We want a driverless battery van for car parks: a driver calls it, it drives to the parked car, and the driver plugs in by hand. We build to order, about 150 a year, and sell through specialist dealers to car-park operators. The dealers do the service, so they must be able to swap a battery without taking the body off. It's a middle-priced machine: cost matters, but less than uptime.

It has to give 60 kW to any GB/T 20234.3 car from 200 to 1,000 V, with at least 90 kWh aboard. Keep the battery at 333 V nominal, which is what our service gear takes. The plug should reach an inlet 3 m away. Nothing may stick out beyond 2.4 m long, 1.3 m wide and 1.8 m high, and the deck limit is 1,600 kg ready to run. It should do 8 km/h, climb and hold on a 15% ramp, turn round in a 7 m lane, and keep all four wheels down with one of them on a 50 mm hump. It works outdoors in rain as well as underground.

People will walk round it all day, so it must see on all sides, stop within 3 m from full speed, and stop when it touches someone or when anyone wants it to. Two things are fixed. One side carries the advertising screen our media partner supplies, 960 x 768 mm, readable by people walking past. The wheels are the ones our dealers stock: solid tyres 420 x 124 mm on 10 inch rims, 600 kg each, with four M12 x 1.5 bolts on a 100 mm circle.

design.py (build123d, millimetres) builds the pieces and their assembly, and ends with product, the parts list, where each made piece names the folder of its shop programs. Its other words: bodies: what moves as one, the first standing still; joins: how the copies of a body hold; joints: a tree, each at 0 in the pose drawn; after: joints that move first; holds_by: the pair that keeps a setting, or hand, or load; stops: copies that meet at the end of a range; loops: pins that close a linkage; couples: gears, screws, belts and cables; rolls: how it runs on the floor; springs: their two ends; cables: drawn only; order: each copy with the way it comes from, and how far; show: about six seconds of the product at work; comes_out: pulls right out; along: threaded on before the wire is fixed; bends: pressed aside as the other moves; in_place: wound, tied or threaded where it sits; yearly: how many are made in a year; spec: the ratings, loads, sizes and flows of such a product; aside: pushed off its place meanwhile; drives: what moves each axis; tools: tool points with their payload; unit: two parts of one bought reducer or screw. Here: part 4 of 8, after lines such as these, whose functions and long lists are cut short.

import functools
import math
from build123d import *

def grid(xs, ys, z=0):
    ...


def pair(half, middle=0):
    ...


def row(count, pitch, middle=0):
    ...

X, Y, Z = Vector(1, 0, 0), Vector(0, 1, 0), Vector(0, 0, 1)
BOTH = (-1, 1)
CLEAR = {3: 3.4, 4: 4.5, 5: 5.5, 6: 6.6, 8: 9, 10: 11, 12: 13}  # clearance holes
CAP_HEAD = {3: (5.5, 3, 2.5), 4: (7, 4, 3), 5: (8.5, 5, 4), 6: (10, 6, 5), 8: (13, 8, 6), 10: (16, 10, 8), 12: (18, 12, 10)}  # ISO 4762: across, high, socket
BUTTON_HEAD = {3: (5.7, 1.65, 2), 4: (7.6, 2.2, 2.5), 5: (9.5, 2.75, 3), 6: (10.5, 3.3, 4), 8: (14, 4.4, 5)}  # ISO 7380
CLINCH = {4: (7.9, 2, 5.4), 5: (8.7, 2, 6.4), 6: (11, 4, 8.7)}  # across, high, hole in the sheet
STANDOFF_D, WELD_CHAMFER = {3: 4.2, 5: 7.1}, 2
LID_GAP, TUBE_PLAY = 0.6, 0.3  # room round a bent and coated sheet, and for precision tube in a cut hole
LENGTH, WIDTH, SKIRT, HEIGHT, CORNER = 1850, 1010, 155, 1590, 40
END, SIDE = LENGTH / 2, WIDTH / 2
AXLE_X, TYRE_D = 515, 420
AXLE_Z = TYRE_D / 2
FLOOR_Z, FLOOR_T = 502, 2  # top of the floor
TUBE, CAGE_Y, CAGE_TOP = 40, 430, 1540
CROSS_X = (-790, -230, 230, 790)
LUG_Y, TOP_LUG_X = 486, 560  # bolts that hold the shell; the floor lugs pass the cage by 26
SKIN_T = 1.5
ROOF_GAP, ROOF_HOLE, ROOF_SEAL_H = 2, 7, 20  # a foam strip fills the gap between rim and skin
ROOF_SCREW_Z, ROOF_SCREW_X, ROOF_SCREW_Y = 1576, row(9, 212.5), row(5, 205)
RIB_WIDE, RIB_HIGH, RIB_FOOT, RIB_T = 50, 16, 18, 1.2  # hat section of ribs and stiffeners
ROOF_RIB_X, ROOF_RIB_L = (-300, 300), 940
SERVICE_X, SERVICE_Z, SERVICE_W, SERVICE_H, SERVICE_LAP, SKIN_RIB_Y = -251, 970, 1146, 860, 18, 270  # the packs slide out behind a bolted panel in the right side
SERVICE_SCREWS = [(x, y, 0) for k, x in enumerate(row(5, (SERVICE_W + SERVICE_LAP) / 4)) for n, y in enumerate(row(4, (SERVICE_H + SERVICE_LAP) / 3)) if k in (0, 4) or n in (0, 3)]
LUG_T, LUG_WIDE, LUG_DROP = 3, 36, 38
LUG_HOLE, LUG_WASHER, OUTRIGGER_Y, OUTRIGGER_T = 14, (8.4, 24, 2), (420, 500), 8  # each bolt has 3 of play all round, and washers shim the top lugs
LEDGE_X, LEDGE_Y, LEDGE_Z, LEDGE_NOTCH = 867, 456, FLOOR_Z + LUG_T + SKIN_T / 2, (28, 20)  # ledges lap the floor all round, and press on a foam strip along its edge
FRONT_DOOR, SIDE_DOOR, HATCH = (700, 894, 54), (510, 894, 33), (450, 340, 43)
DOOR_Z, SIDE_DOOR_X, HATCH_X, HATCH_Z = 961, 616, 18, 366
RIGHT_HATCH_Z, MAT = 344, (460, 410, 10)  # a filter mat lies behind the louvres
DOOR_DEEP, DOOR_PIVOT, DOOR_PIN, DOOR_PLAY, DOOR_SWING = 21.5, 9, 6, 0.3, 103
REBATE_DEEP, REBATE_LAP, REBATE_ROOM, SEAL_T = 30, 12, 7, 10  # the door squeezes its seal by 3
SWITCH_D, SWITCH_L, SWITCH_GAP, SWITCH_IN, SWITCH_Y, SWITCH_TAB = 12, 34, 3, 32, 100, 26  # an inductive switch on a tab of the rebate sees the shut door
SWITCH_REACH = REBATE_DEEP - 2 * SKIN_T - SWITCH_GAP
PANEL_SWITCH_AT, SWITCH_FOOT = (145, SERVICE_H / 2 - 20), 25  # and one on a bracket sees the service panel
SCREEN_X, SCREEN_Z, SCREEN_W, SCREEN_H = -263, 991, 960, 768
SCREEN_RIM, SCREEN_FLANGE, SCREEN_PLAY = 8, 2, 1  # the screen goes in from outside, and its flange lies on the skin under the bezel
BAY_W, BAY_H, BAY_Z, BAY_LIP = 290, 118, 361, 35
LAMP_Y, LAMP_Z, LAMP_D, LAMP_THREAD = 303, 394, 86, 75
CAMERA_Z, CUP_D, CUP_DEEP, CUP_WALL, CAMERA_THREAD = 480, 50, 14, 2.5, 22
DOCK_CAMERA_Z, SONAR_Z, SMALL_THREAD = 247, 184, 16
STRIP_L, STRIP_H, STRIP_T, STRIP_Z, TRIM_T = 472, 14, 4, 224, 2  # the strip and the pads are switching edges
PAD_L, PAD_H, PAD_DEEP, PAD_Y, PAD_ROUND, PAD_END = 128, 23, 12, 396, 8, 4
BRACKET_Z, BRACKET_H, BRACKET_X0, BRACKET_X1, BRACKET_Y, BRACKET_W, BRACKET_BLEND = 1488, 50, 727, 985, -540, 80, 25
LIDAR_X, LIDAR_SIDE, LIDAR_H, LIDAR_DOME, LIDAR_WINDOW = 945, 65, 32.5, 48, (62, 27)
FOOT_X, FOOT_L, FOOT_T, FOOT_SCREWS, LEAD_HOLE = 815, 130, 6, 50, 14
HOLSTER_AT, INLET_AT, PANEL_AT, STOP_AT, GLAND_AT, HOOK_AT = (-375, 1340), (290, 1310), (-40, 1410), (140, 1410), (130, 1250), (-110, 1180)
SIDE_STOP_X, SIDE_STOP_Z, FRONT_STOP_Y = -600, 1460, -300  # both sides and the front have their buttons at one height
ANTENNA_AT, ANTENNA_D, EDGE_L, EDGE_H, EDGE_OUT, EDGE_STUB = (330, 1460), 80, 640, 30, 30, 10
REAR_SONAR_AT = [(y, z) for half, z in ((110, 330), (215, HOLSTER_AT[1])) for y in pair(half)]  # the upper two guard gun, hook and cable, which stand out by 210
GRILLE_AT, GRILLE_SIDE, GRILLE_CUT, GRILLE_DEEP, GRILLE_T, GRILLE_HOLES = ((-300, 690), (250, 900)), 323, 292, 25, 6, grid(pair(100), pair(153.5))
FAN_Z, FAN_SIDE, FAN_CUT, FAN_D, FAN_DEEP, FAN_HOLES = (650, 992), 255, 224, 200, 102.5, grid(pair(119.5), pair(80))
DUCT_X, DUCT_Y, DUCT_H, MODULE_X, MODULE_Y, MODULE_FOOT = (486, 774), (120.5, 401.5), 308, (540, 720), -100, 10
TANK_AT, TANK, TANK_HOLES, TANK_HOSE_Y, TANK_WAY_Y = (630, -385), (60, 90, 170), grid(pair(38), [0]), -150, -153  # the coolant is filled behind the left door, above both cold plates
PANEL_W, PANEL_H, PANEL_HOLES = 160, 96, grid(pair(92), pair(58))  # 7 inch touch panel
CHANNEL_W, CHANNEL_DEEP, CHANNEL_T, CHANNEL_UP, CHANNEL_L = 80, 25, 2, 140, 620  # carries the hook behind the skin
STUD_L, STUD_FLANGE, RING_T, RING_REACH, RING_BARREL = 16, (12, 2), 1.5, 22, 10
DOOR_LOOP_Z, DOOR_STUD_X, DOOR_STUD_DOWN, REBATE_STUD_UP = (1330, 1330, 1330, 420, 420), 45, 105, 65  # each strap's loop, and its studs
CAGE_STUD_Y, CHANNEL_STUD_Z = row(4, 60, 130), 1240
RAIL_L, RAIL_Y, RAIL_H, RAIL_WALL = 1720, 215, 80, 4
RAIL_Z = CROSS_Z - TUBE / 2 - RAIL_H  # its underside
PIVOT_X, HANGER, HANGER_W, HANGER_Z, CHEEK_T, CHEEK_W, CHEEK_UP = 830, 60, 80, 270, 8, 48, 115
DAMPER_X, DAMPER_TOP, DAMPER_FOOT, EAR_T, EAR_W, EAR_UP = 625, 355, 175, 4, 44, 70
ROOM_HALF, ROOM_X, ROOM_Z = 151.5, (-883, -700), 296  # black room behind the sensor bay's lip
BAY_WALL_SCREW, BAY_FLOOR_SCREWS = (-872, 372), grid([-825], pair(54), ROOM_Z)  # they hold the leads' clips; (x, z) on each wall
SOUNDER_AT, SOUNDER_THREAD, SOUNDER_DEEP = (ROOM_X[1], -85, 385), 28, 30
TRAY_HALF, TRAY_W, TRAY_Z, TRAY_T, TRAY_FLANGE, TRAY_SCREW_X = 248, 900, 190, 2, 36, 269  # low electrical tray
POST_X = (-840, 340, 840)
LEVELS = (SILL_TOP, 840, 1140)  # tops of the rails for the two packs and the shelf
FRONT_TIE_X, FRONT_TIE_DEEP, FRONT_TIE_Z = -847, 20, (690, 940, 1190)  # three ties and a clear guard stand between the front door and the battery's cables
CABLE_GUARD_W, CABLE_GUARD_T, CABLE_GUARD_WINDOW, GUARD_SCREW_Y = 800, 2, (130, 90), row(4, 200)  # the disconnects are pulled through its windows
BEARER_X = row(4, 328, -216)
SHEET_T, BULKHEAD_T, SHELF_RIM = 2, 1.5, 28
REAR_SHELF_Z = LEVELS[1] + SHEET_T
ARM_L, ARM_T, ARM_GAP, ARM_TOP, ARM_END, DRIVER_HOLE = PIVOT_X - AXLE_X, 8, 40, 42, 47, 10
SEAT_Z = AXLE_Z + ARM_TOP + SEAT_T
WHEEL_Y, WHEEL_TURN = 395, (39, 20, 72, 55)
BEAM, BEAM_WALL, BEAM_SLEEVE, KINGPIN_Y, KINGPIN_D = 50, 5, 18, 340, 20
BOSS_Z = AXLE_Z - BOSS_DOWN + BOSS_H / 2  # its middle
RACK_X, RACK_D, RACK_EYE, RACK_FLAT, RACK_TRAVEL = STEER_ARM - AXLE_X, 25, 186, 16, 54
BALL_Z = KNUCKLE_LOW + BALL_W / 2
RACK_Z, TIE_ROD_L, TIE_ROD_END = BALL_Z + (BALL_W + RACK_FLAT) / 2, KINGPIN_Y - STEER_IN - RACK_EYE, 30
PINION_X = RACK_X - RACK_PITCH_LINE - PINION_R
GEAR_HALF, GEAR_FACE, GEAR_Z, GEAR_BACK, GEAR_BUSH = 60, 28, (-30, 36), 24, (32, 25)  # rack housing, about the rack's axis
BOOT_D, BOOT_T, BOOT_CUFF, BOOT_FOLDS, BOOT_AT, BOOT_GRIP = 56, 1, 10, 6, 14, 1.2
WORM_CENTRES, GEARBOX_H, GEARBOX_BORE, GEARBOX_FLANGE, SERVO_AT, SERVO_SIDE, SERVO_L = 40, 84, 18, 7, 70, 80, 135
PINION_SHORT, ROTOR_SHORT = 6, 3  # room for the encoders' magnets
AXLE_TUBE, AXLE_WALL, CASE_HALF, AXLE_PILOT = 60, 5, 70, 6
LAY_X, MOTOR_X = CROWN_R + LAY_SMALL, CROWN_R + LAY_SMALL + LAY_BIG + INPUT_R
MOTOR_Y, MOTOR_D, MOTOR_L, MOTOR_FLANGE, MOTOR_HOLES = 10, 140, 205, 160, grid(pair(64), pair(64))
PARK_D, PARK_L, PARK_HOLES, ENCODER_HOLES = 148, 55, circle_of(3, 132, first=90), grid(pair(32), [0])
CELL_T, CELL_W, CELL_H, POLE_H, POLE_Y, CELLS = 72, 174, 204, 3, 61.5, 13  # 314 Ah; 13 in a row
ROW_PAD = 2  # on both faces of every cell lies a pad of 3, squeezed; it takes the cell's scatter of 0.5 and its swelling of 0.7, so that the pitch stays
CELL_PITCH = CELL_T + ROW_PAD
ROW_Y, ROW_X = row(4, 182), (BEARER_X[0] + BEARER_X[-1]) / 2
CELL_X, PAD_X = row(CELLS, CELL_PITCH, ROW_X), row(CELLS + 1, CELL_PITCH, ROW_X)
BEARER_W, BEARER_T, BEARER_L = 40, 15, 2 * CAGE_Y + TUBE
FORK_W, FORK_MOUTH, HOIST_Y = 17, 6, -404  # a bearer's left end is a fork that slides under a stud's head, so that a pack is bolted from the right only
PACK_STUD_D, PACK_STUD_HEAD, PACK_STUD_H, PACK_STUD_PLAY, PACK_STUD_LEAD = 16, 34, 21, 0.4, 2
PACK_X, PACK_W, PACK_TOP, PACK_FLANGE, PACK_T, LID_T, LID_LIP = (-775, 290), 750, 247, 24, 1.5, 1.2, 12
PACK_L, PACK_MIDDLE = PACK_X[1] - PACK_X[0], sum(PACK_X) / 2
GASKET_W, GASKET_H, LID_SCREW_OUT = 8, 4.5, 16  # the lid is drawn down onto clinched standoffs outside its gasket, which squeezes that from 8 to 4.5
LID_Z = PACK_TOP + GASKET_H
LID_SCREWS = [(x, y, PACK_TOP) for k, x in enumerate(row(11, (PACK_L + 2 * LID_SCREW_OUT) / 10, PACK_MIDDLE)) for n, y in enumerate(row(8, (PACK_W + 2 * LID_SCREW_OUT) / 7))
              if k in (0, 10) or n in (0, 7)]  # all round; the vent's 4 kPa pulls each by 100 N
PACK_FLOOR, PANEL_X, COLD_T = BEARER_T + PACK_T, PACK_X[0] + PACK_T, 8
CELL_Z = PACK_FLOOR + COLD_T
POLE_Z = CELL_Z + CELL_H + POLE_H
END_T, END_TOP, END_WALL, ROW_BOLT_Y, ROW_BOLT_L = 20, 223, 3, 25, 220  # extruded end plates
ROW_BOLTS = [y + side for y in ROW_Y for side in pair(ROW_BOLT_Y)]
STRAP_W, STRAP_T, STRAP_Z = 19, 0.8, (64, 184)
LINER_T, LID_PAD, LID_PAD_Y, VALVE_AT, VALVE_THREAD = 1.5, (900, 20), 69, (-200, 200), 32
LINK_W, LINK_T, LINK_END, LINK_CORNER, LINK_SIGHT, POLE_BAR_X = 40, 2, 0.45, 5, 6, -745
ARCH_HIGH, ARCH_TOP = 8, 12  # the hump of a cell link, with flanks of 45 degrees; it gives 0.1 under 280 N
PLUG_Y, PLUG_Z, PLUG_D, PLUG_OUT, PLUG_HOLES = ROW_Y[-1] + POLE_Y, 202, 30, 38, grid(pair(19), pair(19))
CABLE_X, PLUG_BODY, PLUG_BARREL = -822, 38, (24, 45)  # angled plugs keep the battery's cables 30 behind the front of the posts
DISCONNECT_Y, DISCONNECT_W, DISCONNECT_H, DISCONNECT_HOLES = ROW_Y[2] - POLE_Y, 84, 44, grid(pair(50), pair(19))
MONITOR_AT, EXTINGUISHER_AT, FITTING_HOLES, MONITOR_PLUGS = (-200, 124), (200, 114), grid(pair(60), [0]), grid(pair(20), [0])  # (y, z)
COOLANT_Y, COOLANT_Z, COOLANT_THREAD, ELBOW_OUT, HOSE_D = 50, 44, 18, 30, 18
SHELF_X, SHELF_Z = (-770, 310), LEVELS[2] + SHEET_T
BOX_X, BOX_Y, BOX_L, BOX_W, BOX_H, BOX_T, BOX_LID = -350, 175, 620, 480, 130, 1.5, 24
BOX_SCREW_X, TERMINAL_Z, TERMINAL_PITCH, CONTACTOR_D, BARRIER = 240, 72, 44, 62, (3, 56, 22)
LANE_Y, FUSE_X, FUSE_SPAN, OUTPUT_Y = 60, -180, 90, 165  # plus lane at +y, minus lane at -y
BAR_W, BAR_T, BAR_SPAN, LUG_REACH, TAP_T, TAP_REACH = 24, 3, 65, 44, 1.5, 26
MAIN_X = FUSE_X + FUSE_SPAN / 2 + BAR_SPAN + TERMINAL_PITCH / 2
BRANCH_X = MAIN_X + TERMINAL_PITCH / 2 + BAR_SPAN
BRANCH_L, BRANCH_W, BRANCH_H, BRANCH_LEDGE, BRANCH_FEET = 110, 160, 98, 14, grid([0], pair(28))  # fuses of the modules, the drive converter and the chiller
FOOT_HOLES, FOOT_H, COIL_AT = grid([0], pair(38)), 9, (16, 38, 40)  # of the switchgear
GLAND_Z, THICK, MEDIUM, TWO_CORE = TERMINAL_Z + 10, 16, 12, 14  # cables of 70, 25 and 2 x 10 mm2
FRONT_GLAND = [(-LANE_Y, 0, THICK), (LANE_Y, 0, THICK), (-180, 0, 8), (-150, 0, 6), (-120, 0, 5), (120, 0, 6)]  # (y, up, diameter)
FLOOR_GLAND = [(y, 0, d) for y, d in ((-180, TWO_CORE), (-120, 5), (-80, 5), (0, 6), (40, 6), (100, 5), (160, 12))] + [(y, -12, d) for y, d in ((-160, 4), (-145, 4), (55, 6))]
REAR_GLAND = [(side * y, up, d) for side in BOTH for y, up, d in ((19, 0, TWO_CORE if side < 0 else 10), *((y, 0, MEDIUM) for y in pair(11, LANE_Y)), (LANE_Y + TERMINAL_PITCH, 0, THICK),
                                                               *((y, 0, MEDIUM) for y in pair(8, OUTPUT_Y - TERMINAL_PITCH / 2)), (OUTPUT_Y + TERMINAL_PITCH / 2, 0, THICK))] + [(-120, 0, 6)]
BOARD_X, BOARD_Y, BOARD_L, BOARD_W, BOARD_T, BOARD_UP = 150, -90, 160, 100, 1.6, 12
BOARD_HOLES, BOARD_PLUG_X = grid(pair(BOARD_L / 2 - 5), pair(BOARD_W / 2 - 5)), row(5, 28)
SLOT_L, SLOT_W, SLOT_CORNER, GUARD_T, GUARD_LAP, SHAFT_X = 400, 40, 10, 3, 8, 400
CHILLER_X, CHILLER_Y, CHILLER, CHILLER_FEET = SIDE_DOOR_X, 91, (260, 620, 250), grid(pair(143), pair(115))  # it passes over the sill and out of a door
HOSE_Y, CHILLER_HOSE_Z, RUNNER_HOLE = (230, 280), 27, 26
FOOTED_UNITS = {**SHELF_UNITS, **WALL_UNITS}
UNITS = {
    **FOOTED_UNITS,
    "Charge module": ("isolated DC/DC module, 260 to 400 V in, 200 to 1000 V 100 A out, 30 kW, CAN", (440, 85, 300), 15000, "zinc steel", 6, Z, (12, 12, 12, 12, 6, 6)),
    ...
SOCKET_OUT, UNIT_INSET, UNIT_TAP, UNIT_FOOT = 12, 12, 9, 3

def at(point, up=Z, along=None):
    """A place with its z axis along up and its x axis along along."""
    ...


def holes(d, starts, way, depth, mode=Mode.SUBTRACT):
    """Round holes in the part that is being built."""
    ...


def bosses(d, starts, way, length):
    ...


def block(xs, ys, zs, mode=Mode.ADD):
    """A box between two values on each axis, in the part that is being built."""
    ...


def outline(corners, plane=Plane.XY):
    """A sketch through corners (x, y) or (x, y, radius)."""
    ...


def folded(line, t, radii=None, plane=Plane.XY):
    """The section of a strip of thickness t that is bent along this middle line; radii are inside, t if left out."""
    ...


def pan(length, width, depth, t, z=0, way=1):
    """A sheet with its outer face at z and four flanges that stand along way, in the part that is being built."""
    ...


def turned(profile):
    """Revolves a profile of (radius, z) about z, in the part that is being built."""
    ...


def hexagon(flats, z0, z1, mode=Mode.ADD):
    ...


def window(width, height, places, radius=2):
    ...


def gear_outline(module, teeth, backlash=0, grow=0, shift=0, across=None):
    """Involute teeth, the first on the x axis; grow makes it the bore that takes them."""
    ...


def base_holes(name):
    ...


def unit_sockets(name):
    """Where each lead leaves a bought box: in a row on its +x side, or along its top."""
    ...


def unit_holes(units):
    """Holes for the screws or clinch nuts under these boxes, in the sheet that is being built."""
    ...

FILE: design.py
def make_traction_motor():
    with BuildPart() as motor:
        with BuildSketch():
            RectangleRounded(MOTOR_FLANGE, MOTOR_FLANGE, 16)
        extrude(amount=12)
        bosses(MOTOR_D, [(0, 0, 0)], Z, MOTOR_L)
        bosses(PARK_D + 4, [(0, 0, MOTOR_L)], -Z, 22)
        with Locations(*[Rot(0, 0, 90 * k + a) * Pos(MOTOR_D / 2 + 3, 0, MOTOR_L / 2 - 5) for k in range(4) for a in row(7, 10)]):
            Box(12, 3, MOTOR_L - 50)  # fins
        block(pair(36), (60, 104), (110, 180))  # terminal box
        holes(81, [(0, 0, 39.9)], Z, 120.2)
        holes(22.1, [(0, 0, 0)], Z, MOTOR_L)
        holes(CLEAR[8], MOTOR_HOLES, Z, 12)
        holes(8, [(x, y, MOTOR_L) for x, y, z in PARK_HOLES], -Z, 14)
    return motor.part


def make_traction_rotor():
    with BuildPart() as rotor:
        extrude(Pos(0, 0, -13) * gear_outline(1, 20), 13, Z)
        bosses(22, [(0, 0, 0)], Z, MOTOR_L)
        bosses(80, [(0, 0, 40)], Z, 120)
        bosses(20, [(0, 0, MOTOR_L)], Z, PARK_L - ROTOR_SHORT)
        block((0, 12.6), pair(3), (MOTOR_L + 2, MOTOR_L + 22))  # key
    return rotor.part


def make_parking_brake():
    with BuildPart() as brake:
        bosses(PARK_D, [(0, 0, 0)], Z, PARK_L)
        holes(120, [(0, 0, 0)], Z, 10.2)
        holes(41, [(0, 0, 0)], Z, PARK_L)
        block(pair(5), (-PARK_D / 2 - 8, 0.4 - PARK_D / 2), (15, 45))  # boss for the hand release
        holes(CLEAR[8], PARK_HOLES, Z, PARK_L)
        holes(4, [(x, y, PARK_L) for x, y, z in ENCODER_HOLES], -Z, 9)
    return brake.part


def make_parking_disc():
    with BuildPart() as disc:
        turned([(10, 0.1), (58, 0.1), (58, 10.1), (20, 10.1), (20, 25), (10, 25)])
        block((0, 12.8), pair(3), (0, 25), Mode.SUBTRACT)
    return disc.part


# ---------------------------------------------------------------- Battery packs
def make_bearer():
    """Its two holes take the shackles by which a pack is hoisted onto a lift table."""
    end, r = -BEARER_L / 2, FORK_W / 2
    with BuildPart() as bearer:
        block(pair(BEARER_W / 2), pair(BEARER_L / 2), (0, BEARER_T))
        holes(CLEAR[10], grid([0], (HOIST_Y, CAGE_Y)), Z, BEARER_T)
        holes(FORK_W, [(0, -CAGE_Y, 0)], Z, BEARER_T)
        side = [(r, -CAGE_Y), (r, end + 2 * FORK_MOUTH), (r + FORK_MOUTH, end)]
        extrude(outline(side + [(-x, y) for x, y in side[::-1]]), BEARER_T, Z, mode=Mode.SUBTRACT)
    return bearer.part


def make_end_bearer():
    with BuildPart() as bearer:
        add(make_bearer())
        holes(8, grid([0], ROW_BOLTS), Z, BEARER_T)
    return bearer.part


def make_middle_bearer():
    return make_bearer()


PACK_STUD_NECK = BEARER_T + PACK_STUD_PLAY
PACK_STUD_OUTSIDE = [(PACK_STUD_D / 2, 0), (PACK_STUD_D / 2, PACK_STUD_NECK), (PACK_STUD_HEAD / 2 - 2 * PACK_STUD_LEAD, PACK_STUD_NECK),
                     (PACK_STUD_HEAD / 2, PACK_STUD_NECK + PACK_STUD_LEAD), (PACK_STUD_HEAD / 2, PACK_STUD_H)]


def make_pack_stud():
    with BuildPart() as stud:
        turned([(0, 0), *PACK_STUD_OUTSIDE, (0, PACK_STUD_H)])
        holes(CLEAR[10], [(0, 0, 0)], Z, PACK_STUD_H)
    return stud.part


def make_pack_tray():
    wall, edge, bottom, top = (PACK_W - PACK_T) / 2, PACK_W / 2 + PACK_FLANGE, PACK_FLOOR - PACK_T / 2, PACK_TOP - PACK_T / 2
    with BuildPart() as tray:
        extrude(folded([(-edge, top), (-wall, top), (-wall, bottom), (wall, bottom), (wall, top), (edge, top)], PACK_T, plane=Plane.YZ.offset(PACK_X[0])), PACK_L, X)
        for side in BOTH:  # its flanges run on to meet those of the ends
            block(pair(PACK_L / 2 + PACK_T, PACK_MIDDLE), (side * (PACK_W / 2 + PACK_T), side * edge), (PACK_TOP - PACK_T, PACK_TOP))
        holes(CLEAR[8], grid(BEARER_X[::3], ROW_BOLTS, BEARER_T), Z, PACK_T)
        holes(STANDOFF_D[5], LID_SCREWS, -Z, PACK_T)
    return tray.part


def pack_panel():
    """An end of the tray, in the part that is being built; its y is the height, and its flange points to -z. The corners are welded shut and ground flat."""
    half, top = PACK_W / 2 - PACK_T, PACK_TOP - PACK_T / 2
    extrude(folded([(PACK_FLOOR, PACK_T / 2), (top, PACK_T / 2), (top, -PACK_FLANGE)], PACK_T, plane=Plane.YZ), half, both=True)
    extrude(outline([(-half, PACK_FLOOR, PACK_T), (half, PACK_FLOOR, PACK_T), (half, PACK_TOP), (-half, PACK_TOP)]), PACK_FLANGE, both=True, mode=Mode.INTERSECT)
    block(pair(PACK_W / 2 + PACK_FLANGE), (PACK_TOP - PACK_T, PACK_TOP), (-PACK_T, -PACK_FLANGE))
    holes(STANDOFF_D[5], [(y, z, -LID_SCREW_OUT) for x, y, z in LID_SCREWS if x < PACK_X[0]], -Y, PACK_T)


def make_pack_back():
    with BuildPart() as panel:
        pack_panel()
    return panel.part


FITTINGS = [((-PLUG_Y, PLUG_Z), PLUG_HOLES), ((PLUG_Y, PLUG_Z), PLUG_HOLES), ((0, PLUG_Z), DISCONNECT_HOLES), (MONITOR_AT, FITTING_HOLES), (EXTINGUISHER_AT, FITTING_HOLES)]
FITTING_SCREWS = [Vector(place) + p for place, screws in FITTINGS for p in screws]


def make_pack_front():
    with BuildPart() as panel:
        pack_panel()
        holes(CLEAR[5], FITTING_SCREWS, Z, PACK_T)
        holes(PLUG_D + 0.5, grid(pair(PLUG_Y), [PLUG_Z]), Z, PACK_T)
        holes(VALVE_THREAD + 0.5, [VALVE_AT], Z, PACK_T)
        holes(14.5, [Vector(MONITOR_AT) + p for p in MONITOR_PLUGS], Z, PACK_T)
        holes(COOLANT_THREAD + 0.5, grid(pair(COOLANT_Y), [COOLANT_Z]), Z, PACK_T)
        window(DISCONNECT_W + 1, DISCONNECT_H + 1, [Pos(0, PLUG_Z)])
    return panel.part


def make_pack_lid():
    grow = 2 * (PACK_FLANGE + LID_GAP + LID_T)
    with BuildPart() as lid:
        pan(PACK_L + grow, PACK_W + grow, LID_LIP, LID_T, LID_Z + LID_T, -1)
        holes(CLEAR[5], [(x - PACK_MIDDLE, y, LID_Z) for x, y, z in LID_SCREWS], Z, LID_T)
    return lid.part


def make_lid_gasket():
    """Drawn as it is squeezed."""
    with BuildPart() as gasket:
        with BuildSketch(Plane.XY.offset(PACK_TOP)):
            RectangleRounded(PACK_L + 2 * (PACK_T + GASKET_W), PACK_W + 2 * (PACK_T + GASKET_W), GASKET_W)
            Rectangle(PACK_L + 2 * PACK_T, PACK_W + 2 * PACK_T, mode=Mode.SUBTRACT)
        extrude(amount=GASKET_H)
    return gasket.part


def make_lid_liner():
    """Insulates the lid from the links."""
    with BuildPart() as liner:
        with BuildSketch(Plane.XY.offset(LID_Z)):
            RectangleRounded(PACK_L - 10, PACK_W - 10, 5)
        extrude(amount=-LINER_T)
    return liner.part


def make_lid_pad():
    """Props the lid on the cells, between their links."""
    with BuildPart() as pad:
        block(pair(LID_PAD[0] / 2, ROW_X), pair(LID_PAD[1] / 2), (CELL_Z + CELL_H, LID_Z - LINER_T))
    return pad.part


def make_row_pad():
    with BuildPart() as pad:
        block(pair(ROW_PAD / 2), pair(CELL_W / 2 - 3), (0, END_TOP - CELL_Z))
    return pad.part


def make_relief_valve():
    """z = 0 is the panel's outer face."""
    r = VALVE_THREAD / 2
    with BuildPart() as valve:
        turned([(r - 3, -10), (r, -10), (r, 0), (r + 6, 0), (r + 6, 16, 2), (0, 16), (0, 12), (r - 3, 12)])
        for way in (X, Y):
            holes(8, [Z * 7 - way * VALVE_THREAD], way, 2 * VALVE_THREAD)
    return valve.part


def make_cold_plate():
    with BuildPart() as plate:
        block((PANEL_X, BEARER_X[-1] + END_T / 2 + 0.5), pair(PACK_W / 2 - 8), (PACK_FLOOR, CELL_Z))
        for y in pair(COOLANT_Y):
            block((PANEL_X, PANEL_X + 30), pair(15, y), (PACK_FLOOR, COOLANT_Z + 15))
        holes(COOLANT_THREAD, grid([PANEL_X], pair(COOLANT_Y), COOLANT_Z), X, 16)
        holes(CLEAR[8], grid(BEARER_X[::3], ROW_BOLTS), Z, CELL_Z)
    return plate.part


def make_cell():
    with BuildPart() as cell:
        block(pair(CELL_T / 2), pair(CELL_W / 2), (0, CELL_H))
        bosses(22, grid([0], pair(POLE_Y), CELL_H), Z, POLE_H)
    return cell.part


END_SECTION = [(x, y, 3) for x, y in ((-END_T / 2, -CELL_W / 2), (END_T / 2, -CELL_W / 2), (END_T / 2, CELL_W / 2), (-END_T / 2, CELL_W / 2))]
END_VOIDS = [[(x, y, 2) for x, y in ((END_WALL - END_T / 2, y0), (END_T / 2 - END_WALL, y0), (END_T / 2 - END_WALL, y1), (END_WALL - END_T / 2, y1))]
             for y0, y1 in ((END_WALL - CELL_W / 2, -ROW_BOLT_Y - 8), (8 - ROW_BOLT_Y, ROW_BOLT_Y - 8), (ROW_BOLT_Y + 8, CELL_W / 2 - END_WALL))]


def make_end_plate():
    with BuildPart() as plate:
        extrude(outline(END_SECTION), END_TOP - CELL_Z, Z)
        for void in END_VOIDS:
            extrude(outline(void), END_TOP - CELL_Z, Z, mode=Mode.SUBTRACT)
        holes(CLEAR[8], grid([0], pair(ROW_BOLT_Y)), Z, END_TOP)
    return plate.part


def make_row_bolt():
    with BuildPart() as bolt:
        bosses(CAP_HEAD[8][0], [(0, 0, 0)], Z, CAP_HEAD[8][1])
        hexagon(CAP_HEAD[8][2], 4, CAP_HEAD[8][1], Mode.SUBTRACT)
        bosses(8, [(0, 0, 0)], -Z, ROW_BOLT_L)
    return bolt.part


def make_strap():
    length = BEARER_X[-1] - BEARER_X[0] + END_T
    with BuildPart() as strap:
        with BuildSketch():
            RectangleRounded(length + 2 * STRAP_T, CELL_W + 2 * STRAP_T, 3 + STRAP_T)
            RectangleRounded(length, CELL_W, 3, mode=Mode.SUBTRACT)
        extrude(amount=STRAP_W / 2, both=True)
    return strap.part


def make_link(span, t=LINK_T, width=LINK_W, ends=(LINK_SIGHT, LINK_SIGHT)):
    """A flat conductor from a hole at the origin to one on the x axis."""
    with BuildPart() as link:
        with BuildSketch():
            with Locations((span / 2, 0)):
                RectangleRounded(span + 2 * LINK_END * width, width, LINK_CORNER)
        extrude(amount=t)
        for x, d in zip((0, span), ends):
            holes(d, [(x, 0, 0)], Z, t)
    return link.part


def make_cell_link():
    """From a pole at the origin over a hump to the next."""
    (x0, x1), low = pair(CELL_PITCH / 2 + LINK_END * LINK_W, CELL_PITCH / 2), LINK_T / 2
    foot, top = pair(ARCH_TOP / 2 + ARCH_HIGH, CELL_PITCH / 2), pair(ARCH_TOP / 2, CELL_PITCH / 2)
    line = [(x0, low), (foot[0], low), (top[0], low + ARCH_HIGH), (top[1], low + ARCH_HIGH), (foot[1], low), (x1, low)]
    with BuildPart() as link:
        extrude(folded(line, LINK_T, plane=Plane.XZ), LINK_W / 2, both=True)
        holes(LINK_SIGHT, grid((0, CELL_PITCH), [0]), Z, LINK_T)
    return link.part


def make_row_link():
    return make_link(2 * DISCONNECT_Y)


def make_pole_bar():
    return make_link(CELL_X[0] - POLE_BAR_X, ends=(CLEAR[8], LINK_SIGHT))


# Fittings of the front panel: z = 0 is its inner face, z points into the pack, and y up
TAB_Y, TAB_Z = POLE_Z - PLUG_Z, POLE_BAR_X - PANEL_X


def make_pack_socket():
    with BuildPart() as socket:
        block(pair(26), pair(26), (0, 10))
        block(pair(15), (-15, TAB_Y), (10, TAB_Z + 15))
        bosses(PLUG_D, [(0, 0, 0)], -Z, PLUG_OUT - 8)
        holes(5, PLUG_HOLES, Z, 9)
        holes(8, [(0, TAB_Y, TAB_Z)], -Y, 14)
    return socket.part


def make_pack_plug():
    """It latches on the socket's nose; its cable leaves along x."""
    axis = CABLE_X - PANEL_X
    with BuildPart() as plug:
        turned([(PLUG_D / 2, -6), (PLUG_BODY / 2, -6), (PLUG_BODY / 2, axis - 13, 3), (0, axis - 13), (0, 8 - PLUG_OUT), (PLUG_D / 2, 8 - PLUG_OUT)])
        bosses(PLUG_BARREL[0], [(0, 0, axis)], X, PLUG_BARREL[1])
    return plug.part


def make_disconnect():
    with BuildPart() as disconnect:
        block(pair(58), pair(26), (0, 10))
        for x in pair(DISCONNECT_Y):
            block(pair(15, x), (-15, TAB_Y), (10, TAB_Z + 15))
        with BuildSketch():
            RectangleRounded(DISCONNECT_W, DISCONNECT_H, 6)
        extrude(amount=-PLUG_OUT)
        block(pair(30), pair(DISCONNECT_H), (8 - PLUG_OUT, 24 - PLUG_OUT), Mode.SUBTRACT)  # room for the fingers behind its handle
        holes(5, DISCONNECT_HOLES, Z, 9)
        holes(8, [(x, TAB_Y, TAB_Z) for x in pair(DISCONNECT_Y)], -Y, 14)
    return disconnect.part


def make_cell_monitor():
    with BuildPart() as monitor:
        block(pair(70), pair(40), (0, 26))
        bosses(14, MONITOR_PLUGS, -Z, SOCKET_OUT + PACK_T)
        bosses(10, grid(row(4, 30), [0], 26), Z, 6)
        holes(5, FITTING_HOLES, Z, 9)
    return monitor.part


def make_extinguisher():
    with BuildPart() as extinguisher:
        block(pair(70), pair(12), (0, 10))
        bosses(44, [(-55, 0, 26)], X, 110)
        holes(5, FITTING_HOLES, Z, 9)
    return extinguisher.part


def make_elbow():
    """z = 0 is the panel's outer face; the hose goes on along x."""
    with BuildPart() as elbow:
        bosses(COOLANT_THREAD, [(0, 0, 0)], -Z, 14)
        hexagon(24, 0, 8)
        bosses(20, [(0, 0, 8)], Z, ELBOW_OUT + 2)
        bosses(13, [(0, 0, ELBOW_OUT)], X, ELBOW_OUT)
        holes(9, [(0, 0, -14)], Z, ELBOW_OUT + 18)
        holes(9, [(0, 0, ELBOW_OUT)], X, ELBOW_OUT)
    return elbow.part


# ---------------------------------------------------------------- Shelf, high-voltage box and bought boxes
def make_top_shelf():
    x0, x1 = SHELF_X[0] + SHEET_T / 2, SHELF_X[1] - SHEET_T / 2
    bottom, rim = SHELF_Z - SHEET_T / 2, SHELF_Z + SHELF_RIM
    with BuildPart() as shelf:
        extrude(folded([(x0, rim), (x0, bottom), (x1, bottom), (x1, rim)], SHEET_T, plane=Plane.XZ), CAGE_Y + TUBE / 2, both=True)
        holes(CLEAR[10], grid(BEARER_X, pair(CAGE_Y), SHELF_Z), -Z, SHEET_T)
        holes(CLINCH[5][2], [foot.position for foot in SWITCHGEAR_FEET], -Z, SHEET_T)
        holes(STANDOFF_D[3], [(BOARD_X + x, BOARD_Y + y, SHELF_Z) for x, y, z in BOARD_HOLES], -Z, SHEET_T)
        unit_holes(ON_SHELF)
    return shelf.part


def make_box_wall():
    """The rear half of the box's wall."""
    x, y = (BOX_L - BOX_T) / 2, (BOX_W - BOX_T) / 2
    with BuildPart() as wall:
        extrude(folded([(0, -y), (x, -y), (x, y), (0, y)], BOX_T), BOX_H, Z)
        window(SLOT_L, SLOT_W, [at((x, 0, GLAND_Z), X, Y)], SLOT_CORNER)
        holes(CLINCH[5][2], [(BOX_SCREW_X, -BOX_W, BOX_H - BOX_LID / 2)], Y, 2 * BOX_W)
    return wall.part


def make_box_lid():
    with BuildPart() as lid:
        grow = 2 * (BOX_T + LID_GAP)
        pan(BOX_L + grow, BOX_W + grow, BOX_LID, BOX_T, BOX_H + 2 * BOX_T, -1)
        holes(CLEAR[5], grid(pair(BOX_SCREW_X), [-BOX_W], BOX_H - BOX_LID / 2), Y, 2 * BOX_W)
    return lid.part


def make_guard(leads=()):
    """Rubber that keeps cables off a slot's edge, or closes the slot round them."""
    with BuildPart() as guard:
        with BuildSketch():
            RectangleRounded(SLOT_L + 2 * GUARD_LAP, SLOT_W + 2 * GUARD_LAP, SLOT_CORNER)
            if not leads:
                RectangleRounded(SLOT_L - GUARD_LAP, SLOT_W - GUARD_LAP, SLOT_CORNER, mode=Mode.SUBTRACT)
        extrude(amount=GUARD_T)
        for y, up, d in leads:
            holes(d + 0.5, [(y, up, 0)], Z, GUARD_T)
    return guard.part


def make_slot_guard():
    return make_guard()


def make_front_gland():
    return make_guard(FRONT_GLAND)


def make_rear_gland():
    return make_guard(REAR_GLAND)


def make_floor_gland():
    return make_guard(FLOOR_GLAND)


def make_copper_bar():
    return make_link(BAR_SPAN, BAR_T, BAR_W, (CLEAR[8], CLEAR[8]))


def make_cable_lug(d, barrels):
    with BuildPart() as lug:
        block((-11, 20), pair(11), (0, BAR_T))
        bosses(d + 4, grid([14], barrels, GLAND_Z - TERMINAL_Z), X, LUG_REACH - 14)
        block((14, 20), pair(11), (0, 6))
        holes(8.4, [(0, 0, 0)], Z, BAR_T)
    return lug.part


def make_tap_lug():
    with BuildPart() as lug:
        extrude(outline([(-8, -8, 7), (16, -8, 3), (16, 8, 3), (-8, 8, 7)]), TAP_T, Z)
        bosses(7, [(12, 0, 4)], X, TAP_REACH - 12)
        holes(8.4, [(0, 0, 0)], Z, TAP_T)
    return lug.part


def make_contactor():
    with BuildPart() as contactor:
        with BuildSketch():
            SlotCenterToCenter(2 * FOOT_HOLES[1][1], 16, rotation=90)
        extrude(amount=FOOT_H)
        turned([(0, 0), (CONTACTOR_D / 2, 0), (CONTACTOR_D / 2, TERMINAL_Z - 8), (0, TERMINAL_Z - 8)])
        block(pair(BARRIER[0] / 2), pair(BARRIER[1] / 2), (TERMINAL_Z - 8, TERMINAL_Z + BARRIER[2]))  # parts the two lugs, and stops them turning
        bosses(16, grid(pair(TERMINAL_PITCH / 2), [0], TERMINAL_Z), -Z, 8)
        bosses(8, [COIL_AT], -Y, COIL_AT[1])  # socket of the coil and the mirror contact
        holes(8, grid(pair(TERMINAL_PITCH / 2), [0], TERMINAL_Z), -Z, 14)
        holes(CLEAR[5], FOOT_HOLES, Z, FOOT_H)
    return contactor.part


def make_holder(d):
    """A fuse, or a shunt's rods, of diameter d between two posts."""
    with BuildPart() as holder:
        block(pair(FUSE_SPAN / 2 + 14), pair(FOOT_HOLES[1][1] + 7), (0, FOOT_H))
        for x in pair(FUSE_SPAN / 2):
            block(pair(12, x), pair(14), (FOOT_H, TERMINAL_Z))
        bosses(d, [(12 - FUSE_SPAN / 2, 0, TERMINAL_Z - 20)], X, FUSE_SPAN - 24)
        holes(8, grid(pair(FUSE_SPAN / 2), [0], TERMINAL_Z), -Z, 14)
        holes(CLEAR[5], FOOT_HOLES, Z, FOOT_H)
    return holder.part


BRANCH_OUTLETS = {y: at((BRANCH_L, y, GLAND_Z), X) for y, up, d in REAR_GLAND if abs(y) < BRANCH_W / 2}
BRANCH_TAPS = [Pos(BRANCH_L / 3, y, BRANCH_H) for y in pair(40)]  # for the precharge and the insulation monitor


def make_branch_fuses():
    """Its two terminals stand on a ledge at x = 0, and take the bus by copper bars."""
    top = TERMINAL_Z + BAR_T
    with BuildPart() as fuses:
        block((BRANCH_LEDGE, BRANCH_L), pair(BRANCH_W / 2), (0, BRANCH_H))
        block(pair(BRANCH_LEDGE), pair(BRANCH_W / 2), (0, top))
        block(pair(BRANCH_LEDGE), pair(LANE_Y - 18), (FOOT_H, top), Mode.SUBTRACT)
        holes(8, grid([0], pair(LANE_Y), top), -Z, 14)
        holes(CLEAR[5], BRANCH_FEET, Z, FOOT_H)
    return fuses.part


def make_vehicle_board():
    with BuildPart() as board:
        with BuildSketch():
            RectangleRounded(BOARD_L, BOARD_W, 3)
        extrude(amount=BOARD_T)
        holes(3.2, BOARD_HOLES, Z, BOARD_T)
    return board.part

def make_unit(name):
    sold_as, (length, width, height), grams, finish, screw, way, leads = UNITS[name]
    with BuildPart() as unit:
        with BuildSketch():
            RectangleRounded(length, width, 5)
        extrude(amount=height)
        if "converter" in sold_as or "fanless" in sold_as or "motor controller" in sold_as:
            with Locations(*grid([-25], row(width // 20 - 1, 20), height)):
                Box(length - 40, 12, 30, mode=Mode.SUBTRACT)  # between the fins
        if height > 2 * width:
            holes(width - 10, [(-length / 2, 0, z) for z in row(3, 90, height / 2)], X, 25)  # its own fans
        for socket, d in zip(unit_sockets(name), leads):
            bosses(d + 6, [socket.position], -way, SOCKET_OUT)
        if name == "Isolator":
            block((-45, 5), pair(7), (height, height + 25))  # its handle
        if name == "Charge module":  # screwed from above, through its feet
            block(pair(length / 2), pair(width / 2 + MODULE_FOOT + 7), (0, UNIT_FOOT))
            holes(CLEAR[screw], base_holes(name), Z, UNIT_FOOT)
        elif name in FOOTED_UNITS:  # screwed from above, for the pack lies close under the shelf
            holes(CLEAR[screw], base_holes(name), Z, UNIT_FOOT)
            holes(BUTTON_HEAD[screw][0] + 3, [(x, y, UNIT_FOOT) for x, y, z in base_holes(name)], Z, height)
        else:
            holes(screw, base_holes(name), Z, UNIT_TAP + screw / 2)
    return unit.part


CHILLER_SOCKETS = [at((-CHILLER[0] / 2 - SOCKET_OUT, y, z), -X) for y, z in (*((y - CHILLER_Y, CHILLER_HOSE_Z) for y in HOSE_Y), (-90, 200), (-150, 200))]
CHILLER_FILL = Pos(TANK_AT[0] - CHILLER_X, TANK_HOSE_Y - CHILLER_Y, CHILLER[2] + 6)


def make_chiller():
    """It draws air through its condenser at -y and blows it out at +y, into the lower fan."""
    length, width, height = CHILLER
    with BuildPart() as chiller:
        block(pair(length / 2), pair(width / 2), (0, height))
        block(pair(CHILLER_FEET[-1][0] + 12), pair(CHILLER_FEET[-1][1] + 30), (0, 3))
        with Locations(*[(0, -width / 2, z) for z in row(11, 20, height / 2)]):
            Box(length - 50, 16, 12, mode=Mode.SUBTRACT)
        holes(FAN_D - 20, [(0, width / 2, FAN_Z[0] - FLOOR_Z)], -Y, 30)
        bosses(70, [(0, width / 2, FAN_Z[0] - FLOOR_Z)], -Y, 30)
        bosses(16, [CHILLER_FILL.position], -Z, 6)  # for the hose from the tank
        bosses(14, [socket.position for socket in CHILLER_SOCKETS], X, SOCKET_OUT)
        holes(CLEAR[6], CHILLER_FEET, Z, 3)
    return chiller.part


TANK_BARB = at((0, TANK[1] / 2 + SOCKET_OUT, 25), Y)


def make_tank():
    length, width, height = TANK
    with BuildPart() as tank:
        with BuildSketch():
            RectangleRounded(length, width, 10)
        extrude(amount=height)
        block(pair(TANK_HOLES[1][0] + 8), pair(12), (0, UNIT_FOOT))
        bosses(45, [(0, -15, height)], Z, 20)  # filler cap
        bosses(12, [TANK_BARB.position], -Y, SOCKET_OUT)
        holes(CLEAR[5], TANK_HOLES, Z, UNIT_FOOT)
    return tank.part


# ---------------------------------------------------------------- Where each copy stands
HERE, HALF_TURN, OVER = Location(), Rot(0, 0, 180), Rot(180, 0, 0)
INSIDE = Pos(0, 0, -SKIN_T) * OVER  # on the skin's inner face, pointing inward


def on_left(x, z):
    return at((x, -SIDE, z), -Y, X)


def on_right(x, z):
    return at((x, SIDE, z), Y, -X)


def on_front(y, z):
    return at((-END, y, z), -X, -Y)


def on_rear(y, z):
    return at((END, y, z), X, Y)


def by_hinge(size, place, x, z, depth):
    """A point behind the skin, x from a door's hinged edge toward its lock, at the height z."""
    point = (place * Pos(x - size[0] / 2, 0, -depth)).position
    return Vector(point.X, point.Y, z)


DOORS = {
    "front door": (FRONT_DOOR, on_front(0, DOOR_Z) * HALF_TURN),
    "left door": (SIDE_DOOR, on_left(SIDE_DOOR_X, DOOR_Z)),
    "right door": (SIDE_DOOR, on_right(SIDE_DOOR_X, DOOR_Z)),
    "left hatch": (HATCH, on_left(HATCH_X, HATCH_Z) * HALF_TURN),
    "right hatch": (HATCH, on_right(HATCH_X, RIGHT_HATCH_Z)),
}
DOOR_AT = [place for size, place in DOORS.values()]
LOCKS = [place * Pos(size[0] / 2 - size[2], 0) for size, place in DOORS.values()]
PIVOTS = [place * at((DOOR_PIVOT - size[0] / 2, s * size[1] / 2, -DOOR_PIVOT), s * Y, X) for size, place in DOORS.values() for s in BOTH]
ROOF_SCREWS = [turn * place for turn in (HERE, HALF_TURN) for place in [*(on_front(y, ROOF_SCREW_Z) for y in ROOF_SCREW_Y), *(on_left(x, ROOF_SCREW_Z) for x in ROOF_SCREW_X)]]
SCREEN, FOOT = on_left(SCREEN_X, SCREEN_Z), on_left(FOOT_X, BRACKET_Z + BRACKET_H / 2)
SCREEN_FRONT = SCREEN * Pos(0, 0, SCREEN_FLANGE)
LAMPS = [face(y, LAMP_Z) for face in (on_front, on_rear) for y in pair(LAMP_Y)]
CAMERA = on_front(0, CAMERA_Z) * Pos(0, 0, -SKIN_T - CUP_DEEP)
SMALL_SENSORS = [on_front(0, DOCK_CAMERA_Z), on_front(0, SONAR_Z)]
BRACKETS = [HERE, HALF_TURN]
LIDARS = [turn * Pos(LIDAR_X, BRACKET_Y, BRACKET_Z + LIDAR_H) for turn in BRACKETS]
SOCKETS, PANEL, GLAND, HOOK = [on_rear(*HOLSTER_AT), on_rear(*INLET_AT)], on_rear(*PANEL_AT), on_rear(*GLAND_AT), on_rear(*HOOK_AT)
STOPS, FANS = [on_rear(*STOP_AT), on_right(SIDE_STOP_X, SIDE_STOP_Z), on_left(SIDE_STOP_X, SIDE_STOP_Z), on_front(FRONT_STOP_Y, SIDE_STOP_Z)], [on_right(SIDE_DOOR_X, z) for z in FAN_Z]
SERVICE, ANTENNA, EDGE, REAR_SONARS = on_right(SERVICE_X, SERVICE_Z), on_rear(*ANTENNA_AT), on_rear(0, SKIRT + EDGE_H / 2), [on_rear(*place) for place in REAR_SONAR_AT]
STRIP, PADS = on_front(0, STRIP_Z), [face(y, SKIRT + PAD_H / 2) for face in (on_front, on_rear) for y in pair(PAD_Y)]
GRILLES = [*(on_rear(*place) for place in GRILLE_AT), SERVICE * Pos(0, 0, SKIN_T)]  # the third airs the battery bay, and lets out what a pack vents
SWITCHES = [*(place * Pos(size[0] / 2 - SWITCH_IN, SWITCH_Y, SKIN_T - REBATE_DEEP) for size, place in DOORS.values()), SERVICE * Pos(*PANEL_SWITCH_AT, -SWITCH_REACH - SWITCH_GAP)]
SOUNDER = at(SOUNDER_AT, X)
BAY_SCREWS = [*(at((BAY_WALL_SCREW[0], side * (ROOM_HALF - SKIN_T), BAY_WALL_SCREW[1]), -side * Y) for side in BOTH), *map(Pos, BAY_FLOOR_SCREWS)]
PANEL_SCREWS = [PANEL * Pos(p) for p in PANEL_HOLES]
FLOOR_LUGS = [turn * Pos(x, LUG_Y, RAIL_Z + RAIL_H) for turn in (HALF_TURN, HERE) for x in pair(CROSS_X[-1])]
TOP_LUGS = [turn * Pos(x, CAGE_Y, CAGE_TOP) for turn in (HALF_TURN, HERE) for x in pair(TOP_LUG_X)]
LEDGE = Pos(0, 0, LEDGE_Z)
EARTHS = [  # on the five doors, their rebates, the hook's channel, a roof rib, and four on the cage
    *(at(by_hinge(size, place, DOOR_STUD_X, z - DOOR_STUD_DOWN, SKIN_T), -Plane(place).z_dir, Z) for (size, place), z in zip(DOORS.values(), DOOR_LOOP_Z)),
    *(at(by_hinge(size, place, -REBATE_ROOM - SKIN_T, z + REBATE_STUD_UP, REBATE_DEEP / 2), -Plane(place).x_dir, -Z) for (size, place), z in zip(DOORS.values(), DOOR_LOOP_Z)),
    at((END - SKIN_T - CHANNEL_T, HOOK_AT[0], CHANNEL_STUD_Z), -X, Z), at((ROOF_RIB_X[1], CAGE_STUD_Y[0], HEIGHT - SKIN_T - RIB_HIGH), -Z, X),
    *(at((POST_X[2], y, CAGE_TOP - TUBE), -Z, -X) for y in CAGE_STUD_Y),
]

CORNERS = [(sx, sy) for sx in BOTH for sy in BOTH]  # front left, front right, rear left, rear right
UPRIGHT_TUBE, ACROSS = Rot(0, -90, 0), Rot(0, 0, 90)

WHEEL_NAMES = ["front left wheel", "front right wheel", "rear left wheel", "rear right wheel"]
WHEEL_SEATS = [at((sx * AXLE_X, sy * WHEEL_Y, AXLE_Z), sy * Y, X) for sx, sy in CORNERS]
WHEELS = [seat * Rot(0, 0, turn) for seat, turn in zip(WHEEL_SEATS, WHEEL_TURN)]
SPRINGS = [Pos(sx * AXLE_X, sy * RAIL_Y, SEAT_Z) for sx, sy in CORNERS]
DAMPERS = [Pos(sx * DAMPER_X, sy * RAIL_Y, DAMPER_FOOT) for sx, sy in CORNERS]
EYES = [at((sx * PIVOT_X, sy * RAIL_Y, AXLE_Z), sy * Y) for sx, sy in CORNERS]
DAMPER_FEET, DAMPER_TOPS = ([at((sx * DAMPER_X, sy * RAIL_Y, z), sy * Y) for sx, sy in CORNERS] for z in (DAMPER_FOOT, DAMPER_TOP))
ARMS = [at((sx * AXLE_X, y, AXLE_Z), -sx * Y, sx * X) for sx, sy in CORNERS for y in pair((ARM_GAP + ARM_T) / 2, sy * RAIL_Y)]
KINGPINS = [Vector(-AXLE_X, y, 0) for y in pair(KINGPIN_Y)]
BOSSES = [at(pin + Z * BOSS_Z, s * Z, X) for s, pin in zip(BOTH, KINGPINS)]  # both nipples face the rear
RACK, PINION = Pos(RACK_X, 0, RACK_Z), Pos(PINION_X, 0, RACK_Z)
RACK_ENDS = [RACK * at((0, s * GEAR_HALF, 0), s * Y) for s in BOTH]
BOOTS = [end * Pos(0, 0, BOOT_AT) for end in RACK_ENDS]
GEARBOX = PINION * Pos(0, 0, GEAR_Z[1])
SERVO = GEARBOX * at((WORM_CENTRES, SERVO_AT, GEARBOX_H / 2), Y, X)
ANGLE_SENSOR = GEARBOX * Pos(0, 0, GEARBOX_H)
BALLS = [at((RACK_X, s * y, BALL_Z), Z, s * way * Y) for s in BOTH for y, way in ((RACK_EYE, 1), (RACK_EYE + TIE_ROD_L, -1))]
REDUCER = at((AXLE_X, 0, AXLE_Z), Y, X)
MOTOR = REDUCER * Pos(-MOTOR_X, 0, MOTOR_Y) * HALF_TURN
PARK = MOTOR * Pos(0, 0, MOTOR_L)
AXLE_FLANGES = [seat * Pos(0, 0, CASE_HALF - WHEEL_Y) for seat in WHEEL_SEATS[2:]]

TIE_FRONT = at((FRONT_TIE_X - FRONT_TIE_DEEP / 2, 0, 0), -X, -Y)
GUARD_NUTS = [TIE_FRONT * Pos(p) for p in grid(GUARD_SCREW_Y, FRONT_TIE_Z)]
PACKS = [Pos(0, 0, z) for z in LEVELS[:2]]
LIDS = [pack * Pos(PACK_MIDDLE, 0) for pack in PACKS]
ROWS = [pack * Pos(0, y) for pack in PACKS for y in ROW_Y]
PACK_STUDS = [pack * Pos(x, -CAGE_Y) for pack in PACKS for x in BEARER_X]
FRONT_PANEL = at((PANEL_X, 0, 0), X, Y)
PACK_PLUGS = [pack * FRONT_PANEL * Pos(y, PLUG_Z) for pack in PACKS for y in pair(PLUG_Y)]
CABLE_PLUGS = [place * Rot(0, 0, turn) for place, turn in zip(PACK_PLUGS, (90, 90, -90, 180))]  # their cables leave up, up, down and to the left
MONITORS = [pack * FRONT_PANEL * Pos(MONITOR_AT) for pack in PACKS]
ELBOWS = [pack * at((PACK_X[0], side * COOLANT_Y, COOLANT_Z), -X, side * Y) for pack in PACKS for side in BOTH]
POLE_BARS = [pack * Pos(POLE_BAR_X, y, POLE_Z) for pack in PACKS for y in (-PLUG_Y, -DISCONNECT_Y, DISCONNECT_Y, PLUG_Y)]
BOX, BOARD = Pos(BOX_X, BOX_Y, SHELF_Z), Pos(BOARD_X, BOARD_Y, LEVELS[2] + BOARD_UP)
HOLDERS = [BOX * Pos(x, y) for x, lane in ((FUSE_X, LANE_Y), (BRANCH_X + BAR_SPAN + FUSE_SPAN / 2, OUTPUT_Y + TERMINAL_PITCH / 2)) for y in pair(lane)]  # shunt and fuse of the battery, then of the gun
BRANCH = BOX * Pos(BRANCH_X + BAR_SPAN, 0)
CONTACTORS = [BOX * place for side in BOTH for place in (  # main, inlet and output; minus first
    Pos(MAIN_X, side * LANE_Y) * Rot(0, 0, 90 - 90 * side), Pos(BRANCH_X, side * (LANE_Y + TERMINAL_PITCH / 2)) * Rot(0, 0, 90 * side), Pos(BRANCH_X, side * OUTPUT_Y) * Rot(0, 0, -90 * side))]
SWITCHGEAR_FEET = [place * Pos(p) for place in HOLDERS + CONTACTORS for p in FOOT_HOLES] + [BRANCH * Pos(p) for p in BRANCH_FEET]
COPPER_BARS = [BOX * Pos(x, side * y, TERMINAL_Z + z) for side in BOTH for x, y, z in (  # to the main contactor, the inlet's, the branch fuses and the gun's fuse or shunt
    (FUSE_X + FUSE_SPAN / 2, LANE_Y, 0), (MAIN_X + TERMINAL_PITCH / 2, LANE_Y, 0), (BRANCH_X, LANE_Y, BAR_T), (BRANCH_X, OUTPUT_Y + TERMINAL_PITCH / 2, 0))]
SINGLE_LUGS = [BOX * Pos(x, side * y, TERMINAL_Z) * turn for side in BOTH for x, y, turn in (  # battery, inlet and gun
    (FUSE_X - FUSE_SPAN / 2, LANE_Y, HALF_TURN), (BRANCH_X, LANE_Y + TERMINAL_PITCH, HERE), (BRANCH_X + BAR_SPAN + FUSE_SPAN, OUTPUT_Y + TERMINAL_PITCH / 2, HERE))]
TWIN_LUGS = [BOX * Pos(BRANCH_X, y, TERMINAL_Z) for y in pair(OUTPUT_Y - TERMINAL_PITCH / 2)]  # from the modules
# Taps: both sides of the output contactors for the monitor, the battery's plus for the precharge, and both its poles, ahead of the main contactors, for the standby converter
TAPPED = [*TWIN_LUGS, *COPPER_BARS[3::4], COPPER_BARS[4], COPPER_BARS[0], COPPER_BARS[4] * Pos(BAR_SPAN, 0)]
TAP_LUGS = [place * Pos(0, 0, BAR_T) * turn for place, turn in zip(TAPPED, [HALF_TURN] * 4 + [ACROSS] + [ACROSS * HALF_TURN] * 2)]
CHILLER_AT = Pos(CHILLER_X, CHILLER_Y, FLOOR_Z)
ON_SHELF = [*((name, Pos(x, -310, SHELF_Z) * ACROSS) for name, x in (("Computer", -610), ("Router", -400), ("Screen player", -240), ("Battery master", -50), ("Charge controller", 170))),
            ("Fuse block", Pos(-725, 330, SHELF_Z)), *((name, Pos(150, y, SHELF_Z) * Rot(0, 0, -90)) for name, y in (("Safety controller", 150), ("Gun supply", 350))),  # the fuses lie just behind the front door
            *((name, BOX * Pos(x, y) * ACROSS) for name, x, y in (("Precharge", -240, 190), ("Insulation monitor", -110, 185), ("Coil block", -170, -175))),
            ("Standby converter", BOX * Pos(-46, -175)), ("Screen relay", Pos(-725, 175, SHELF_Z))]
ON_BULKHEAD = [(name, at((POST_X[1] - BULKHEAD_T / 2, y, 1440), -X, Z)) for name, y in (("Safety inputs", 80), ("Smoke detector", -120))]  # under the roof of the battery bay
WALL_FEET = [place * Pos(p) for name, place in ON_BULKHEAD for p in base_holes(name)]
ON_REAR_SHELF = [("Charge module", Pos(x, MODULE_Y, REAR_SHELF_Z) * ACROSS) for x in MODULE_X]
MODULE_FEET, TANK_PLACE = [place * Pos(p) for name, place in ON_REAR_SHELF for p in base_holes(name)], Pos(*TANK_AT, REAR_SHELF_Z)
TANK_FEET = [TANK_PLACE * Pos(p) for p in TANK_HOLES]
IN_TRAY = [(name, Pos(x, y, TRAY_Z) * Rot(0, 0, turn)) for name, x, y, turn in (
    ("Drive converter", 70, -310, 90), ("Traction controller", 155, 40, 0), ("Steering driver", -170, 100, 180), ("Control converter", -170, -340, 0), ("Buffer battery", 0, 350, -90),
    ("Isolator", -160, 370, -90), ("Brake unit", -170, -100, 0), ("Brake timer", 185, 240, 0), ("Jump socket", 170, 390, 180))]
BOXES = ON_SHELF + ON_BULKHEAD + ON_REAR_SHELF + IN_TRAY
SHELF_FEET = {d: [place * Pos(p) for name, place in ON_SHELF if UNITS[name][4] == d for p in base_holes(name)] for d in (4, 5)}

PLACES = {
    # Shell
    "Left skin": [HERE],
    "Right skin": [HALF_TURN],
    "Arch lip": [face(x, 0) * Pos(0, 0, -SKIN_T) for face in (on_left, on_right) for x in pair(AXLE_X)],
    "Bay lip": [on_front(0, BAY_Z) * Pos(0, 0, -SKIN_T) * turn for turn in (HERE, HALF_TURN)],
    "Camera cup": [on_front(0, CAMERA_Z) * Pos(0, 0, -SKIN_T)],
    "Floor lug": FLOOR_LUGS, "Lug nut": [lug * Pos(0, 0, LUG_T) for lug in FLOOR_LUGS],
    "Top lug": [lug * Pos(0, 0, LUG_WASHER[2]) for lug in TOP_LUGS],
    "Front ledge": [LEDGE], "Side ledge": [LEDGE * OVER, LEDGE], "Left ledge": [LEDGE], "Right ledge": [LEDGE], "Rear ledge": [LEDGE],
    "Hatch ledge": [LEDGE * Pos(HATCH_X, 0) * turn for turn in (HALF_TURN, HERE)],
    "Service panel": [SERVICE], "Skin rib": [SERVICE * Pos(0, y) for y in pair(SKIN_RIB_Y)],
    "Service nut": [SERVICE * Pos(p) * INSIDE for p in SERVICE_SCREWS], "Service screw": [SERVICE * Pos(x, y, SKIN_T) for x, y, z in SERVICE_SCREWS],
    "Earth stud": EARTHS, "Earth lug": EARTHS, "Earth nut": [earth * Pos(0, 0, STUD_FLANGE[1] + RING_T) for earth in EARTHS],
    "Roof plate": [Pos(0, 0, HEIGHT)],
    "Roof rim": [HERE, HALF_TURN],
    "Roof seal": [HERE],
    "Roof rib": [at((x, 0, HEIGHT - SKIN_T), Z, Y) for x in ROOF_RIB_X],
    "Roof nut": [place * INSIDE for place in ROOF_SCREWS],
    "Roof screw": [place * Pos(0, 0, ROOF_GAP + SKIN_T) for place in ROOF_SCREWS],
    # Doors
    "Front door": DOOR_AT[:1], "Side door": DOOR_AT[1:2], "Door mat": DOOR_AT[1:2], "Fan door": DOOR_AT[2:3], "Hatch": DOOR_AT[3:],
    "Front rebate": DOOR_AT[:1], "Side rebate": DOOR_AT[1:3], "Hatch rebate": DOOR_AT[3:],
    "Front seal": DOOR_AT[:1], "Side seal": DOOR_AT[1:3], "Hatch seal": DOOR_AT[3:],
